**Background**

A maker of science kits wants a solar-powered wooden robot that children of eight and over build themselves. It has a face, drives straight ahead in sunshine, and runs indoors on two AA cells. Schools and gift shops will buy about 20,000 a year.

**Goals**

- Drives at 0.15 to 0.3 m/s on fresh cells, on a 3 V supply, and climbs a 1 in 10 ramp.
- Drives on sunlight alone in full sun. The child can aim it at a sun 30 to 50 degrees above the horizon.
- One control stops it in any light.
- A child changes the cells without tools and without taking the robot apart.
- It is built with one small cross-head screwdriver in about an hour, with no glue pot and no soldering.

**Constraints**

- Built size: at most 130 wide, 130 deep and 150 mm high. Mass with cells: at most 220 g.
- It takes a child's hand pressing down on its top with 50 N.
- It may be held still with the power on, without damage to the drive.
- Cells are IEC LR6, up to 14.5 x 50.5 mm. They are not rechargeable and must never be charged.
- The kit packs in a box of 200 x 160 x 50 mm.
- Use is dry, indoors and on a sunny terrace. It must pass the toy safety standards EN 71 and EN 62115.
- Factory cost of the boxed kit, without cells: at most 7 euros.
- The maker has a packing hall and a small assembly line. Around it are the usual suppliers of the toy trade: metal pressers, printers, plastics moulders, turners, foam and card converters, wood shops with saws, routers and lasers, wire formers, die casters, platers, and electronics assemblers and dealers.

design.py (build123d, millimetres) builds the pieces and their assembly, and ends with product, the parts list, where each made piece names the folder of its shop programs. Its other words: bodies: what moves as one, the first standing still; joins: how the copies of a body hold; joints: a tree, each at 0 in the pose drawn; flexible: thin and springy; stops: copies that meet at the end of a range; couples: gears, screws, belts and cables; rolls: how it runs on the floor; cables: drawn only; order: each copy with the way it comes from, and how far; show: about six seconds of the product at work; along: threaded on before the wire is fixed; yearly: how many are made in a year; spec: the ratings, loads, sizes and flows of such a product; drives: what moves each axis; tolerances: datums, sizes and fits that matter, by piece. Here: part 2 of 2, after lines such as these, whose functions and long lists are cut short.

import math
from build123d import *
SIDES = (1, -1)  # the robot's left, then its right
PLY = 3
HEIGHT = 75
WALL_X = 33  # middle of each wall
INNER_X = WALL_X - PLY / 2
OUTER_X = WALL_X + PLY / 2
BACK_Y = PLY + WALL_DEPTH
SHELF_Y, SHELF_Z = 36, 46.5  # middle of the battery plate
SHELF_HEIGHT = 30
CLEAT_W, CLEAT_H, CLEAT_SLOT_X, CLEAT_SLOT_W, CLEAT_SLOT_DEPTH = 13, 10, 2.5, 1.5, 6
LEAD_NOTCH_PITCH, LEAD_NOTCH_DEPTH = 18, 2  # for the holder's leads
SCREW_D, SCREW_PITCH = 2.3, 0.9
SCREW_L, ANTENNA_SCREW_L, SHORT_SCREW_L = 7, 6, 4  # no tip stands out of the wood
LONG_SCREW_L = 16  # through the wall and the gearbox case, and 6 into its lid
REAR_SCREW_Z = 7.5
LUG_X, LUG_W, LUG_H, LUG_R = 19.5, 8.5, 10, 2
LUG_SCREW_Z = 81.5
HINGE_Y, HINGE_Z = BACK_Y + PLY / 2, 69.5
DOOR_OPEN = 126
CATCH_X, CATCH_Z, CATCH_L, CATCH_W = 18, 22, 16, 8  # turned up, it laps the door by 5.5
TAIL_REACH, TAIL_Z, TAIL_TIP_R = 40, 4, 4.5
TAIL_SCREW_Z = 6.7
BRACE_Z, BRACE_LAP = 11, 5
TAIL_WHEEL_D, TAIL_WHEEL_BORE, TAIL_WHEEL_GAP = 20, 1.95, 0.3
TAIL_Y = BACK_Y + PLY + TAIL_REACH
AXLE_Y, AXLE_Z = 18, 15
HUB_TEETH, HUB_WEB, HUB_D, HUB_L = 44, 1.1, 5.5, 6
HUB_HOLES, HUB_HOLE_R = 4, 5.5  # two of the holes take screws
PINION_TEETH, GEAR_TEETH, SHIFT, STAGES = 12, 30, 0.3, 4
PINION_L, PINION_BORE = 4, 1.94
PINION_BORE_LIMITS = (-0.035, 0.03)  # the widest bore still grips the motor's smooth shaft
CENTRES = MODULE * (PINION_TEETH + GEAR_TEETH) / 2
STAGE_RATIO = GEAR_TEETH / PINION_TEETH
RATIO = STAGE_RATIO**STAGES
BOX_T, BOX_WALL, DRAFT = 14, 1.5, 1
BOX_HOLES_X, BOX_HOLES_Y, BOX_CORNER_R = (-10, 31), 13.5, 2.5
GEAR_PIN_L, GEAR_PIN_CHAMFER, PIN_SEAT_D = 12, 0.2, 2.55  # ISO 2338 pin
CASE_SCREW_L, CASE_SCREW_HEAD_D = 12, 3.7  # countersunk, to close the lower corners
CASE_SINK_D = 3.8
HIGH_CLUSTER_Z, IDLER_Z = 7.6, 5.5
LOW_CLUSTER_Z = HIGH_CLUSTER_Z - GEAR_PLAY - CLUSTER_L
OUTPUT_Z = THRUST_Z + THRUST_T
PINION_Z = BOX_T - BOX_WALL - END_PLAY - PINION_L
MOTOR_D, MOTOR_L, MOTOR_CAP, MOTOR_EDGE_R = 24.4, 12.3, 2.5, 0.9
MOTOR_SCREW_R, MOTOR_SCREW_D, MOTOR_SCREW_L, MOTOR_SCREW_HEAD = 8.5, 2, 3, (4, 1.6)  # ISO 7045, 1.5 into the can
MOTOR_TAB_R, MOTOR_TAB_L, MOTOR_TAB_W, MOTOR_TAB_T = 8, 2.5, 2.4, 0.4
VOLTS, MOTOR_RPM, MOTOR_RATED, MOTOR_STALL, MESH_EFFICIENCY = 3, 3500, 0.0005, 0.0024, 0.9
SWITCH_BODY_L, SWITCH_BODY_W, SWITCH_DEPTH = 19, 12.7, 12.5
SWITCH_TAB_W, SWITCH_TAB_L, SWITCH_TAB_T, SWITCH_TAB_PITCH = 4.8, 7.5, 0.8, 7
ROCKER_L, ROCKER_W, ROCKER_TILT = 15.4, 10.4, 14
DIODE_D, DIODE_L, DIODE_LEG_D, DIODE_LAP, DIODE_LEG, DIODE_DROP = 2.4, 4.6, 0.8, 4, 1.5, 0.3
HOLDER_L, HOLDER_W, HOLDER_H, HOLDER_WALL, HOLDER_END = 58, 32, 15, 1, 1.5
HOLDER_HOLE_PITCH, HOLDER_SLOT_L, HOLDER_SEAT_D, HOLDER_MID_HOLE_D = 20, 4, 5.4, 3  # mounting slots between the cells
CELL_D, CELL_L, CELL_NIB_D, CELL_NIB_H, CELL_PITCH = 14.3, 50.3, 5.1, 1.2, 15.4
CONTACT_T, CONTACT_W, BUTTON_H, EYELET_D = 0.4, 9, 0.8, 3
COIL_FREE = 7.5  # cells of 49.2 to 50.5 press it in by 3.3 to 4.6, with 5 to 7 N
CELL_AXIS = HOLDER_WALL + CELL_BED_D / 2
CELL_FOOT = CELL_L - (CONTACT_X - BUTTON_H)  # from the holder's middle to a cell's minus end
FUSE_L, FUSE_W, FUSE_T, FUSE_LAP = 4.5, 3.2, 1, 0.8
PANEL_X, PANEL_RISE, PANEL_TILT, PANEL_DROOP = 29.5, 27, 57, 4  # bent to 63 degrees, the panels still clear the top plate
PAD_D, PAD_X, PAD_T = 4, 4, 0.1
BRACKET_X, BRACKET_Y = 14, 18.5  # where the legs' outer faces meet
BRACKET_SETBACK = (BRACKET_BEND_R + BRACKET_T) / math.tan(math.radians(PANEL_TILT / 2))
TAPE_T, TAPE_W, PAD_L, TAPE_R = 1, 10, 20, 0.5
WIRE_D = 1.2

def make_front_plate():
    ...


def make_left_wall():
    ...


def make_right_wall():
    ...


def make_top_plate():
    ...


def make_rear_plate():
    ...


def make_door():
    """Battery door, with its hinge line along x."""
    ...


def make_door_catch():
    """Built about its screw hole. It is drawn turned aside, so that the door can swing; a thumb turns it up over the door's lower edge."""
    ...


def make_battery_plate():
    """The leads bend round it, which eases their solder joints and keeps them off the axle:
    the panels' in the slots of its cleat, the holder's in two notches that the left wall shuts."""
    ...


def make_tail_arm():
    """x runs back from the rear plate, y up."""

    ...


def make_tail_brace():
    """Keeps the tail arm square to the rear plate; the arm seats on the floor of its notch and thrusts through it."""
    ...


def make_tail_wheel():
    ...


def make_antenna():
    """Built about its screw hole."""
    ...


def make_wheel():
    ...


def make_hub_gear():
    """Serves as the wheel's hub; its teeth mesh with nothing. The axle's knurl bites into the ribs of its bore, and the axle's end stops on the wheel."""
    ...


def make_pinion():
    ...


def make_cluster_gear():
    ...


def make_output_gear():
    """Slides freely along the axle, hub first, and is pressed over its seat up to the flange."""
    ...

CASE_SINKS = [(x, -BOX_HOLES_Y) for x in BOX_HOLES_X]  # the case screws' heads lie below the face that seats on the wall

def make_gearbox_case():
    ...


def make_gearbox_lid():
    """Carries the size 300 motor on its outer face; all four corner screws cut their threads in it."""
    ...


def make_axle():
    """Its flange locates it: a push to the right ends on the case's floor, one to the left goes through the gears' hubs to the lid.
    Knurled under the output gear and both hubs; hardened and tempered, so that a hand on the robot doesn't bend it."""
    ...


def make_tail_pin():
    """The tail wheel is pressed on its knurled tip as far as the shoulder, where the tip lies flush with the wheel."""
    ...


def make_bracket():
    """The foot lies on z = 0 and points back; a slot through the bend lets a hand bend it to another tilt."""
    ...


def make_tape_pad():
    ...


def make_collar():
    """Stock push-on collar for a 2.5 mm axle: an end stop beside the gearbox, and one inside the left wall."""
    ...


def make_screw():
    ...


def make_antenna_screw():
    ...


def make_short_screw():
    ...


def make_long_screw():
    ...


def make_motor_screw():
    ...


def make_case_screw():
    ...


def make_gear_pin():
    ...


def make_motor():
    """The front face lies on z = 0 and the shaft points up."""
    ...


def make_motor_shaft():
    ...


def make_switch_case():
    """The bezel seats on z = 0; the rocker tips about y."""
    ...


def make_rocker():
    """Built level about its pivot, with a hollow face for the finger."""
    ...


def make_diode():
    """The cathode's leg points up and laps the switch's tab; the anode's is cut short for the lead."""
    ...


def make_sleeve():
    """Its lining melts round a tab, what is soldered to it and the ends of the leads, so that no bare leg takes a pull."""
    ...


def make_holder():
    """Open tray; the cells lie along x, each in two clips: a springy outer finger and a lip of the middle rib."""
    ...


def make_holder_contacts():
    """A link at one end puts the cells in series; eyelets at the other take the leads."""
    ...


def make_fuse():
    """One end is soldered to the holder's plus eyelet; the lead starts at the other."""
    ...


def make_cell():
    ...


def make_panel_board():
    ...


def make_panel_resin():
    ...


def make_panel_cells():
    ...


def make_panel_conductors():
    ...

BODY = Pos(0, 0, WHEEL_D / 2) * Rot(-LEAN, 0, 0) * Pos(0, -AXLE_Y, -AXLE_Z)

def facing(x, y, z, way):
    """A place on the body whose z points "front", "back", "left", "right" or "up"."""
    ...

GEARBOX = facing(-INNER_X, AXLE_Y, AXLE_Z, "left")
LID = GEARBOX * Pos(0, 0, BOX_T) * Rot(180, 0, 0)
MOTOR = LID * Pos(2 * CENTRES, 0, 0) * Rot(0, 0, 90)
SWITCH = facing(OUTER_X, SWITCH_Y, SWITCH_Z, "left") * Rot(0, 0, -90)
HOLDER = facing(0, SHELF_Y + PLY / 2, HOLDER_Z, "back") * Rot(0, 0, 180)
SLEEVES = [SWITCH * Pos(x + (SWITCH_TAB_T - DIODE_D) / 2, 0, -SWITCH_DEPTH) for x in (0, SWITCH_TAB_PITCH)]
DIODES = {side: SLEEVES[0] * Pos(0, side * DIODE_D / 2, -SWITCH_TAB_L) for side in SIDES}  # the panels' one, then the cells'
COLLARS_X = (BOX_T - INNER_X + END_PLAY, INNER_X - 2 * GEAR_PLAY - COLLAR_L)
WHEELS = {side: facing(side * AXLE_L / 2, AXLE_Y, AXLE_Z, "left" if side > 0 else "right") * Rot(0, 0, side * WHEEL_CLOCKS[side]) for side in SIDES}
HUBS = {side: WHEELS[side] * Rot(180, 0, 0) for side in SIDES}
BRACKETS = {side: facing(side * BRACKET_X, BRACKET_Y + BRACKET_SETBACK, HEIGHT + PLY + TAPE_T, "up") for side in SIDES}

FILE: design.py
SLOPE = facing(0, BRACKET_Y, HEIGHT + PLY + TAPE_T, "up") * Rot(PANEL_TILT, 0, 0)
PANELS = {side: SLOPE * Pos(side * PANEL_X, PANEL_RISE, TAPE_T) * Rot(0, 0, -side * PANEL_DROOP) for side in SIDES}

if __name__ == "__main__":
    antenna, wheel, hub_gear, cluster_gear = make_antenna(), make_wheel(), make_hub_gear(), make_cluster_gear()
    collar, bracket, tape_pad, cell = make_collar(), make_bracket(), make_tape_pad(), make_cell()
    screw, short_screw, long_screw, motor_screw = make_screw(), make_short_screw(), make_long_screw(), make_motor_screw()
    antenna_screw, case_screw, diode, sleeve = make_antenna_screw(), make_case_screw(), make_diode(), make_sleeve()
    board, resin, solar_cells, conductors = make_panel_board(), make_panel_resin(), make_panel_cells(), make_panel_conductors()
    assembly = Compound(children=[
        facing(0, PLY, 0, "front") * make_front_plate(),  # Front plate-1
        facing(INNER_X, 0, 0, "left") * make_left_wall(),  # Left wall-1
        facing(-OUTER_X, 0, 0, "left") * make_right_wall(),  # Right wall-1
        facing(0, 0, HEIGHT, "up") * make_top_plate(),  # Top plate-1
        facing(0, BACK_Y, 0, "back") * make_rear_plate(),  # Rear plate-1
        facing(0, BACK_Y, HINGE_Z, "back") * make_door(),  # Door-1
        facing(-CATCH_X, BACK_Y + PLY, CATCH_Z, "back") * make_door_catch(),  # Door catch-1
        facing(0, SHELF_Y - PLY / 2, SHELF_Z, "back") * make_battery_plate(),  # Battery plate-1
        facing(-PLY / 2, BACK_Y + PLY, 0, "left") * make_tail_arm(),  # Tail arm-1
        facing(0, BACK_Y + PLY, BRACE_Z - PLY / 2, "up") * make_tail_brace(),  # Tail brace-1
        facing(PLY / 2 + TAIL_WHEEL_GAP, TAIL_Y, TAIL_Z, "left") * make_tail_wheel(),  # Tail wheel-1
        facing(-PLY / 2 - TAIL_WHEEL_GAP, TAIL_Y, TAIL_Z, "right") * make_tail_pin(),  # Tail pin-1
        *[facing(side * LUG_X, 2 * PLY, LUG_SCREW_Z, "front") * antenna for side in SIDES],  # Antenna
        *[facing(side * LUG_X, 0, LUG_SCREW_Z, "front") * Rot(0, 0, 45) * antenna_screw for side in SIDES],  # Antenna screw
        facing(-CATCH_X, BACK_Y + 2 * PLY, CATCH_Z, "back") * antenna_screw,  # Antenna screw-3
        *[facing(side * WALL_X, BACK_Y + PLY, REAR_SCREW_Z, "back") * screw for side in SIDES],  # Screw
        facing(0, BACK_Y, TAIL_SCREW_Z, "front") * screw,  # Screw-3
        facing(0, AXLE_Y, AXLE_Z, "left") * make_axle(),  # Axle-1
        *[WHEELS[side] * wheel for side in SIDES],  # Wheel
        *[HUBS[side] * hub_gear for side in SIDES],  # Hub gear
        *[HUBS[side] * Pos(0, way * HUB_HOLE_R, HUB_WEB) * short_screw for side in SIDES for way in SIDES],  # Short screw
        GEARBOX * make_gearbox_case(),  # Gearbox case-1
        LID * make_gearbox_lid(),  # Gearbox lid-1
        GEARBOX * Pos(CENTRES, 0, (BOX_T - GEAR_PIN_L) / 2) * make_gear_pin(),  # Gear pin-1
        GEARBOX * Pos(2 * CENTRES, 0, PINION_Z) * make_pinion(),  # Pinion-1
        GEARBOX * Pos(CENTRES, 0, HIGH_CLUSTER_Z) * cluster_gear,  # Cluster gear-1
        GEARBOX * Pos(0, 0, IDLER_Z) * cluster_gear,  # Cluster gear-2
        GEARBOX * Pos(CENTRES, 0, LOW_CLUSTER_Z) * cluster_gear,  # Cluster gear-3
        GEARBOX * Pos(0, 0, OUTPUT_Z) * make_output_gear(),  # Output gear-1
        MOTOR * make_motor(),  # Motor-1
        MOTOR * make_motor_shaft(),  # Motor shaft-1
        *[MOTOR * Pos(side * MOTOR_SCREW_R, 0, BOX_WALL) * motor_screw for side in SIDES],  # Motor screw
        *[GEARBOX * Pos(x, y, (CASE_SINK_D - CASE_SCREW_HEAD_D) / 2) * Rot(180, 0, 0) * case_screw for x, y in CASE_SINKS],  # Case screw
        *[GEARBOX * Pos(x, BOX_HOLES_Y, -PLY) * Rot(180, 0, 0) * long_screw for x in BOX_HOLES_X],  # Long screw
        *[facing(x, AXLE_Y, AXLE_Z, "left") * collar for x in COLLARS_X],  # Collar
        SWITCH * make_switch_case(),  # Switch case-1
        SWITCH * Rot(0, -ROCKER_TILT, 0) * make_rocker(),  # Rocker-1
        *[DIODES[side] * diode for side in SIDES],  # Diode
        *[place * sleeve for place in SLEEVES],  # Sleeve
        *[HOLDER * Pos(side * HOLDER_HOLE_PITCH / 2, 0, HOLDER_WALL) * short_screw for side in SIDES],  # Short screw
        HOLDER * make_holder(),  # Holder-1
        HOLDER * make_holder_contacts(),  # Holder contacts-1
        HOLDER * Pos(HOLDER_L / 2 + CONTACT_T, -CELL_PITCH / 2, CELL_AXIS + FUSE_LAP) * make_fuse(),  # Fuse-1
        *[HOLDER * Pos(-side * CELL_FOOT, -side * CELL_PITCH / 2, CELL_AXIS) * Rot(0, 90 * side, 0) * cell for side in SIDES],  # Cell
        *[BRACKETS[side] * Pos(0, PAD_L / 2, -TAPE_T) * tape_pad for side in SIDES],  # Tape pad
        *[SLOPE * Pos(side * BRACKET_X, BRACKET_SETBACK + PAD_L / 2, 0) * tape_pad for side in SIDES],  # Tape pad
        *[BRACKETS[side] * bracket for side in SIDES],  # Bracket
        *[PANELS[side] * board for side in SIDES],  # Panel board
        *[PANELS[side] * resin for side in SIDES],  # Panel resin
        *[PANELS[side] * solar_cells for side in SIDES],  # Panel cells
        *[PANELS[side] * conductors for side in SIDES],  # Panel conductors
    ])


def point(x, y, z, place=BODY):
    return list((place * Pos(x, y, z)).position)


def heading(x, y, z, place=BODY):
    return list(((place * Pos(x, y, z)).position - place.position).normalized())


def plywood(folder):
    return {"folder": folder, "material": "plywood", "finish": "maple"}


def tapping_screw(name, length, grams):
    thread = {"male": True, "d": SCREW_D, "pitch": -SCREW_PITCH, "from": [0, 0, 0], "to": [0, 0, -length]}
    return {"bought": name, "material": "steel", "finish": "zinc steel", "grams": grams, "threads": [thread]}


def hinge(name, moves, at, axis=(1, 0, 0), **more):
    return {"name": name, "type": "hinge", "on": "frame", "moves": moves, "at": at, "axis": list(axis), **more}


def put(copies, way=None, travel=0):
    return {"put": copies, "from": way, "travel": travel} if way else {"put": copies}


def lead(colour, start, way, end):
    """A wire from one terminal to another, by points in the body."""
    spots = [Vector(start[1]), *[Vector(point(*p)) for p in way], Vector(end[1])]
    between = [["frame", list(b), list((b - a).normalized() + (c - b).normalized())] for a, b, c in zip(spots, spots[1:], spots[2:])]
    return {"d": WIRE_D, "finish": f"{colour} pvc", "through": [start, *between, [end[0], end[1], [-v for v in end[2]]]]}


def switch_tab():
    """The lower tab, which feeds the motor."""
    return ["frame", point(SWITCH_TAB_PITCH - (SWITCH_TAB_T + WIRE_D) / 2, 0, -SWITCH_DEPTH - SWITCH_TAB_L, SWITCH), RIGHT]


def anode(side, aside=0):
    return ["frame", point(aside, 0, -DIODE_L - DIODE_LEG, DIODES[side]), RIGHT]


def motor_tab(pole, aside=0):
    return ["frame", point(pole * MOTOR_TAB_R, aside, -MOTOR_L - MOTOR_TAB_L, MOTOR), LEFT]


def eyelet(pole):
    return ["frame", point(HOLDER_L / 2 + CONTACT_T + WIRE_D / 2, -pole * CELL_PITCH / 2, CELL_AXIS, HOLDER), FRONT]


def fuse_end():
    """The free end of the fuse, where the holder's plus lead starts."""
    return ["frame", point(HOLDER_L / 2 + CONTACT_T + FUSE_T, -CELL_PITCH / 2, CELL_AXIS + FUSE_LAP - FUSE_L, HOLDER), FRONT]


def notch(pole):
    """Forward through a notch of the battery plate, and round its front face."""
    x, z = INNER_X - LEAD_NOTCH_DEPTH / 2, SHELF_Z + pole * LEAD_NOTCH_PITCH / 2
    return [(x, SHELF_Y + PLY, z), (x, SHELF_Y - PLY / 2, z), (x - 1.6, 30, z), (x - 6, 27, z)]


def panel_pad(side, pole):
    return ["frame", point(pole * PAD_X, 0, -WIRE_D / 2, PANELS[side]), heading(-side, -1, -0.5, PANELS[side])]


def drop(side, layer):
    """Down through the top plate and forward through a slot of the cleat, as its lower (0) or upper (1) lead."""
    x, lift = side * CLEAT_SLOT_X, layer * CLEAT_SLOT_W
    z = SHELF_Z + SHELF_HEIGHT / 2 + CLEAT_H - CLEAT_SLOT_DEPTH + WIRE_D + lift
    return [(x, 45 - lift, 83), (x, 44.5 - lift, z + 8), (x, 41.5 - lift, z + 2.2), (x, SHELF_Y, z), (x, 30.5 - lift / 2, z - 2.4), (x, 27.5 - lift, 58)]


LEFT, RIGHT = [1, 0, 0], [-1, 0, 0]
FRONT, BACK, ABOVE = heading(0, -1, 0), heading(0, 1, 0), heading(0, 0, 1)
SUNWARD = heading(0, 0, 1, SLOPE)
MOTOR_UNIT = "small brushed DC motor 300, 3 V, 3500 rpm"
SWITCH_UNIT = "on-off rocker switch 21 x 15 for a 3 mm panel, 1-pole, 6 A"
HOLDER_UNIT = f"battery holder 2 x AA, 58 x 32 x 15, 3 V, with cell clips and springs of {COIL_FREE} free length"
PANEL_UNIT = "small solar panel 3 V 0.3 W, 54 x 54 x 2.8, epoxy"
PANEL_LAYERS = ("Panel board", "Panel resin", "Panel cells", "Panel conductors")
GAIN = RATIO * MESH_EFFICIENCY**STAGES
FEED = 1 - DIODE_DROP / VOLTS  # the share of the supply's voltage that reaches the motor

product = {
    "name": "Solar-powered wooden robot",
    "yearly": 20000,
    "pieces": {
        "Front plate": plywood("front_plate"),
        "Left wall": plywood("left_wall"),
        "Right wall": plywood("right_wall"),
        "Top plate": plywood("top_plate"),
        "Rear plate": plywood("rear_plate"),
        "Door": plywood("door"),
        "Door catch": plywood("door_catch"),
        "Battery plate": plywood("battery_plate"),
        "Tail arm": plywood("tail_arm"),
        "Tail brace": plywood("tail_brace"),
        "Tail wheel": plywood("tail_wheel"),
        "Antenna": plywood("antenna"),
        "Wheel": plywood("wheel"),
        "Hub gear": {"folder": "hub_gear", "material": "acetal (POM)", "finish": "white plastic"},
        "Pinion": {"folder": "pinion", "material": "acetal (POM)", "finish": "white plastic"},
        "Cluster gear": {"folder": "cluster_gear", "material": "acetal (POM)", "finish": "white plastic"},
        "Output gear": {"folder": "output_gear", "material": "acetal (POM)", "finish": "white plastic"},
        "Gearbox case": {"folder": "gearbox_case", "material": "acetal (POM)", "finish": "black plastic"},
        "Gearbox lid": {"folder": "gearbox_lid", "material": "acetal (POM)", "finish": "black plastic"},
        "Axle": {"folder": "axle", "material": "bolt steel 23MnB4", "finish": "nickel"},
        "Tail pin": {"folder": "tail_pin", "material": "cold-heading steel C10C", "finish": "nickel"},
        "Bracket": {"folder": "bracket", "material": "steel DC01", "finish": "zinc steel"},
        "Tape pad": {"folder": "tape_pad", "material": "foam", "finish": "black foam"},
        "Screw": tapping_screw("washer-head tapping screw 2.3 x 7", SCREW_L, 0.3),
        "Antenna screw": tapping_screw("washer-head tapping screw 2.3 x 6", ANTENNA_SCREW_L, 0.28),
        "Short screw": tapping_screw("washer-head tapping screw 2.3 x 4", SHORT_SCREW_L, 0.25),
        "Long screw": tapping_screw("washer-head tapping screw 2.3 x 16", LONG_SCREW_L, 0.6),
        "Case screw": tapping_screw("countersunk tapping screw 2.3 x 12", CASE_SCREW_L, 0.35),
        "Collar": {"bought": "push-on shaft collar for a 2.5 mm model axle, 5.5 x 4", "material": "HDPE", "finish": "#ff7a10 plastic", "grams": 0.08},
        "Motor screw": {"bought": "ISO7045 M2x3"},
        "Gear pin": {"bought": "ISO2338 2.5x12"},
        "Motor": {
            "bought": MOTOR_UNIT, "material": "steel", "finish": "zinc steel", "grams": 21.6,
            "threads": [{"male": False, "d": MOTOR_SCREW_D, "pitch": 0.4, "from": [side * MOTOR_SCREW_R, 0, 0], "to": [side * MOTOR_SCREW_R, 0, -3]} for side in SIDES],
        },
        "Motor shaft": {"bought": MOTOR_UNIT, "material": "steel", "finish": "steel", "grams": 0.24},
        "Switch case": {"bought": SWITCH_UNIT, "material": "pa66", "finish": "black plastic", "grams": 3},
        "Rocker": {"bought": SWITCH_UNIT, "material": "pa66", "finish": "#e8141e plastic", "grams": 0.9},
        "Holder": {"bought": HOLDER_UNIT, "material": "PP", "finish": "black plastic", "grams": 5},
        "Holder contacts": {"bought": HOLDER_UNIT, "material": "spring steel, nickel plated", "finish": "nickel", "grams": 1.5, "flexible": True},
        "Diode": {"bought": "Schottky diode 1N5817, 20 V 1 A, DO-41", "material": "tinned copper and epoxy", "finish": "black plastic", "grams": 0.15},
        "Sleeve": {"bought": "glue-lined heat-shrink sleeve 6 x 18", "material": "polyolefin", "finish": "black plastic", "grams": 0.12},
        "Fuse": {"bought": "resettable fuse 1812, holds 0.5 A, trips at 1 A", "material": "conductive polymer and tinned copper", "finish": "black plastic", "grams": 0.05},
        "Cell": {"bought": "CELL AA", "grams": 23},
        "Panel board": {"bought": PANEL_UNIT, "material": "fibreglass and epoxy", "finish": "#14301e plastic", "grams": 5},
        "Panel resin": {"bought": PANEL_UNIT, "material": "epoxy", "finish": "#0c0d10 plastic", "grams": 4.8},
        "Panel cells": {"bought": PANEL_UNIT, "material": "silicon", "finish": "#22336b plastic", "grams": 1},
        "Panel conductors": {"bought": PANEL_UNIT, "material": "tinned copper", "finish": "tinned", "grams": 0.2},
    },
    "tolerances": {"Pinion": {"features": [{"at": [0, 0, PINION_L / 2], "size": list(PINION_BORE_LIMITS)}]}},
    "bodies": {
        "frame": ["Right wall-1"],
        "wheels": ["Axle-1", "Output gear-1", "Wheel-1", "Wheel-2", "Hub gear-1", "Hub gear-2", "Collar-1", "Collar-2", *[f"Short screw-{n}" for n in range(1, 5)]],
        "third cluster": ["Cluster gear-3"],
        "second cluster": ["Cluster gear-2"],
        "first cluster": ["Cluster gear-1"],
        "rotor": ["Motor shaft-1", "Pinion-1"],
        "tail roller": ["Tail wheel-1", "Tail pin-1"],
        "battery door": ["Door-1"],
        "rocker": ["Rocker-1"],
    },
    "joins": [
        *[[wall, plate, "press"] for wall in ("Left wall-1", "Right wall-1") for plate in ("Front plate-1", "Top plate-1", "Rear plate-1", "Battery plate-1")],
        ["Tail arm-1", "Rear plate-1", "press"],
        ["Tail brace-1", "Rear plate-1", "press"],
        ["Tail pin-1", "Tail wheel-1", "press"],
        ["Motor shaft-1", "Pinion-1", "press"],
        *[["Axle-1", part, "press"] for part in ("Output gear-1", "Hub gear-1", "Hub gear-2", "Collar-1", "Collar-2")],
        *[[f"Diode-{n}", "Switch case-1", "solder"] for n in (1, 2)],
        ["Fuse-1", "Holder contacts-1", "solder"],
        *[[f"Sleeve-{n}", "Switch case-1", "glue"] for n in (1, 2)],
        *[[f"Cell-{n}", "Holder-1", "snap"] for n in (1, 2)],
        *[[f"Tape pad-{n}", other, "glue"] for n in (1, 2) for other in ("Top plate-1", f"Bracket-{n}")],
        *[[f"Tape pad-{n + 2}", other, "glue"] for n in (1, 2) for other in (f"Bracket-{n}", f"Panel board-{n}")],
    ],
    # Each panel can be bent on its bracket from about 40 to 63 degrees and stays there
    "joints": [
        hinge("axle", "wheels", point(0, AXLE_Y, AXLE_Z)),
        hinge("third gear", "third cluster", point(CENTRES, 0, LOW_CLUSTER_Z, GEARBOX)),
        hinge("second gear", "second cluster", point(0, 0, IDLER_Z, GEARBOX)),
        hinge("first gear", "first cluster", point(CENTRES, 0, HIGH_CLUSTER_Z, GEARBOX)),
        hinge("motor", "rotor", point(0, 0, 0, MOTOR)),
        hinge("tail wheel", "tail roller", point(0, TAIL_Y, TAIL_Z)),
        hinge("door", "battery door", point(0, HINGE_Y, HINGE_Z), range=[0, DOOR_OPEN], holds_by="hand"),
        hinge("switch", "rocker", point(0, 0, 0, SWITCH), heading(0, 1, 0, SWITCH), range=[0, 2 * ROCKER_TILT]),
    ],
    "stops": [
        {"joint": "door", "at": 0, "between": ["Door-1", "Left wall-1"]},
        {"joint": "door", "at": DOOR_OPEN, "between": ["Door-1", "Top plate-1"]},
    ],
    "couples": [
        {"follows": "third gear", "drive": "axle", "ratio": -STAGE_RATIO, "between": ["Cluster gear-3", "Output gear-1"]},
        {"follows": "second gear", "drive": "third gear", "ratio": -STAGE_RATIO, "between": ["Cluster gear-2", "Cluster gear-3"]},
        {"follows": "first gear", "drive": "second gear", "ratio": -STAGE_RATIO, "between": ["Cluster gear-1", "Cluster gear-2"]},
        {"follows": "motor", "drive": "first gear", "ratio": -STAGE_RATIO, "between": ["Pinion-1", "Cluster gear-1"]},
    ],
    "drives": [{"joint": "axle", "by": ["Motor-1", "Motor shaft-1"], "rated": MOTOR_RATED * GAIN, "peak": MOTOR_STALL * GAIN * FEED, "speed": 6 * MOTOR_RPM / RATIO * FEED}],
    "rolls": {"along": [0, -1, 0], "wheels": [["axle", "Wheel-1"], ["axle", "Wheel-2"], ["tail wheel", "Tail wheel-1"]], "driven_by": "axle"},
    # Supplies: two AA cells in series, 3 V; two panels in parallel, 3 V, 0.2 A at most in full sun.
    # Each reaches the switch's middle tab through its own 1 A diode, so that the panels never charge the cells and the
    # cells never drain into the panels. The lower tab feeds the motor (about 40 mA driving, 0.3 A held still).
    # A resettable fuse at the holder limits a short between the leads: it holds 0.5 A and trips at 1 A.
    # At an obstacle the wheels slip, at about a quarter of the stall torque.
    # All minus leads meet at the motor. The leads are 26 AWG, good for 2 A, and come soldered on.
    "cables": [
        lead("red", fuse_end(), [*notch(1), (15, 24, 51), (4, 22, 43), (-6, 20, 41), (-10.5, 14, 42), (-6, 9, 44), (1, 9.3, 44.8)], anode(-1)),
        lead("black", eyelet(-1), [*notch(-1), (18, 27, 34), (13, 32, 27), (7, 38, 23.5)], motor_tab(-1, -WIRE_D / 2)),
        lead("red", switch_tab(), [(4, 10.5, 38), (-2, 13, 35), (-1, 19, 29), (6, 25, 22), (10, 33, 12), (5, 38.5, 7.5)], motor_tab(1)),
        lead("red", panel_pad(1, 1), [(19, 35, 94), (9, 41, 90), *drop(1, 1), (-1, 22, 50), (-4, 16, 46.5), (0, 11.6, 45.4)], anode(1, -WIRE_D / 2)),
        lead("red", panel_pad(-1, 1), [(-15, 34, 94), (-6, 40, 90), *drop(-1, 1), (-5, 22, 48), (-4.8, 14.6, 44.6), (0, 11.4, 44.2)], anode(1, WIRE_D / 2)),
        lead("black", panel_pad(1, -1), [(16, 37, 96), (7, 44, 91), *drop(1, 0), (7, 27, 43), (10, 30, 29), (6, 37, 24)], motor_tab(-1, WIRE_D / 2)),
        lead("black", panel_pad(-1, -1), [(-19, 37, 95), (-8, 44, 91), *drop(-1, 0), (3, 27, 43), (8, 30, 30), (5, 37, 25)], motor_tab(-1)),
    ],
    "order": [
        {"group": "motor and lid", "steps": [
            put(["Gearbox lid-1"]),
            put(["Motor-1", "Motor shaft-1"], LEFT, 15),
            put(["Motor screw-1", "Motor screw-2"], RIGHT, 15),
            put(["Pinion-1"], RIGHT, 15),
        ]},
        {"group": "geared axle", "steps": [put(["Axle-1"]), put(["Output gear-1"], LEFT, 85)]},
        {"group": "gearbox", "steps": [
            put(["Gearbox case-1"]),
            put(["Gear pin-1"], LEFT, 15),
            put(["@geared axle"], LEFT, 30),
            put(["Cluster gear-3"], LEFT, 85),
            put(["Cluster gear-2"], LEFT, 85),
            put(["Cluster gear-1"], LEFT, 85),
            put(["@motor and lid"], LEFT, 85),
            put(["Case screw-1", "Case screw-2"], RIGHT, 30),
        ]},
        {"group": "wired switch", "steps": [
            put(["Switch case-1", "Rocker-1"]),
            put(["Diode-1"], ABOVE, 15),
            put(["Diode-2"], ABOVE, 15),
            put(["Sleeve-1", "Sleeve-2"], RIGHT, 25),
        ]},
        {"group": "fused holder", "steps": [
            put(["Holder-1", "Holder contacts-1"]),
            put(["Fuse-1"], LEFT, 10),
        ]},
        {"group": "battery", "steps": [
            put(["Battery plate-1"]),
            put(["@fused holder"], BACK, 10),
            put(["Short screw-5", "Short screw-6"], BACK, 25),
            put(["Cell-1", "Cell-2"], BACK, 25),  # in use they go in through the open door
        ]},
        {"group": "tail", "steps": [
            put(["Rear plate-1"]),
            put(["Door catch-1"], BACK, 10),
            put(["Antenna screw-3"], BACK, 12),
            put(["Tail brace-1"], BACK, 10),
            put(["Tail arm-1"], BACK, 25),
            put(["Screw-3"], FRONT, 12),
            put(["Tail pin-1"], RIGHT, 25),
            put(["Tail wheel-1"], LEFT, 20),
        ]},
        *[{"group": name, "steps": [
            put([f"Wheel-{n}"]),
            put([f"Hub gear-{n}"], inward, 10),
            put([f"Short screw-{2 * n - 1}", f"Short screw-{2 * n}"], inward, 12),
        ]} for n, name, inward in ((1, "left wheel", RIGHT), (2, "right wheel", LEFT))],
        put(["Right wall-1"]),
        put(["@gearbox"], LEFT, 25),
        put(["Long screw-1", "Long screw-2"], RIGHT, 30),
        put(["Collar-1"], LEFT, 75),
        put(["Collar-2"], LEFT, 30),
        put(["@battery"], LEFT, 10),
        put(["Door-1"], LEFT, 10),
        put(["Left wall-1"], LEFT, 25),
        put(["@wired switch"], FRONT, 25),  # the front plate then shuts it in
        put(["Front plate-1"], FRONT, 15),
        put(["@tail"], BACK, 15),
        put(["Screw-1", "Screw-2"], BACK, 12),
        put(["Top plate-1"], ABOVE, 15),  # the wired panels are passed up through its long slot first
        put(["Antenna-1", "Antenna-2"], ABOVE, 15),
        put(["Antenna screw-1", "Antenna screw-2"], FRONT, 12),
        put(["@left wheel"], LEFT, 12),  # the axle's far end stands on the table; the second wheel is pressed against the first
        put(["@right wheel"], RIGHT, 12),
        put(["Tape pad-1", "Tape pad-2"], ABOVE, 10),
        put(["Bracket-1", "Bracket-2"], ABOVE, 10),
        put(["Tape pad-3", "Tape pad-4"], SUNWARD, 5),
        *[{"put": [f"{layer}-{n}" for layer in PANEL_LAYERS], "path": [[3 * v for v in SUNWARD], [50 * v for v in ABOVE]]} for n in (1, 2)],
    ],
    "show": [
        {"move": {"door": 100}, "seconds": 0.8},
        {"move": {"door": 0}, "seconds": 0.8},
        {"move": {"switch": 2 * ROCKER_TILT}, "seconds": 0.4},
        {"move": {"axle": 720}, "seconds": 3.5, "steady": True},
        {"move": {"switch": 0}, "seconds": 0.4},
    ],
    "spec": {
        "size": [117, 127, 136],
        "grams": 170,
        "volts": VOLTS,
        "loads": [
            {"joint": "axle", "newton_metres": MOTOR_STALL * GAIN},  # the wheels held still, at the motor's full voltage
            {"on": "Top plate-1", "newtons": 50, "way": [0, 0, -1]},  # a child's hand
        ],
    },
}
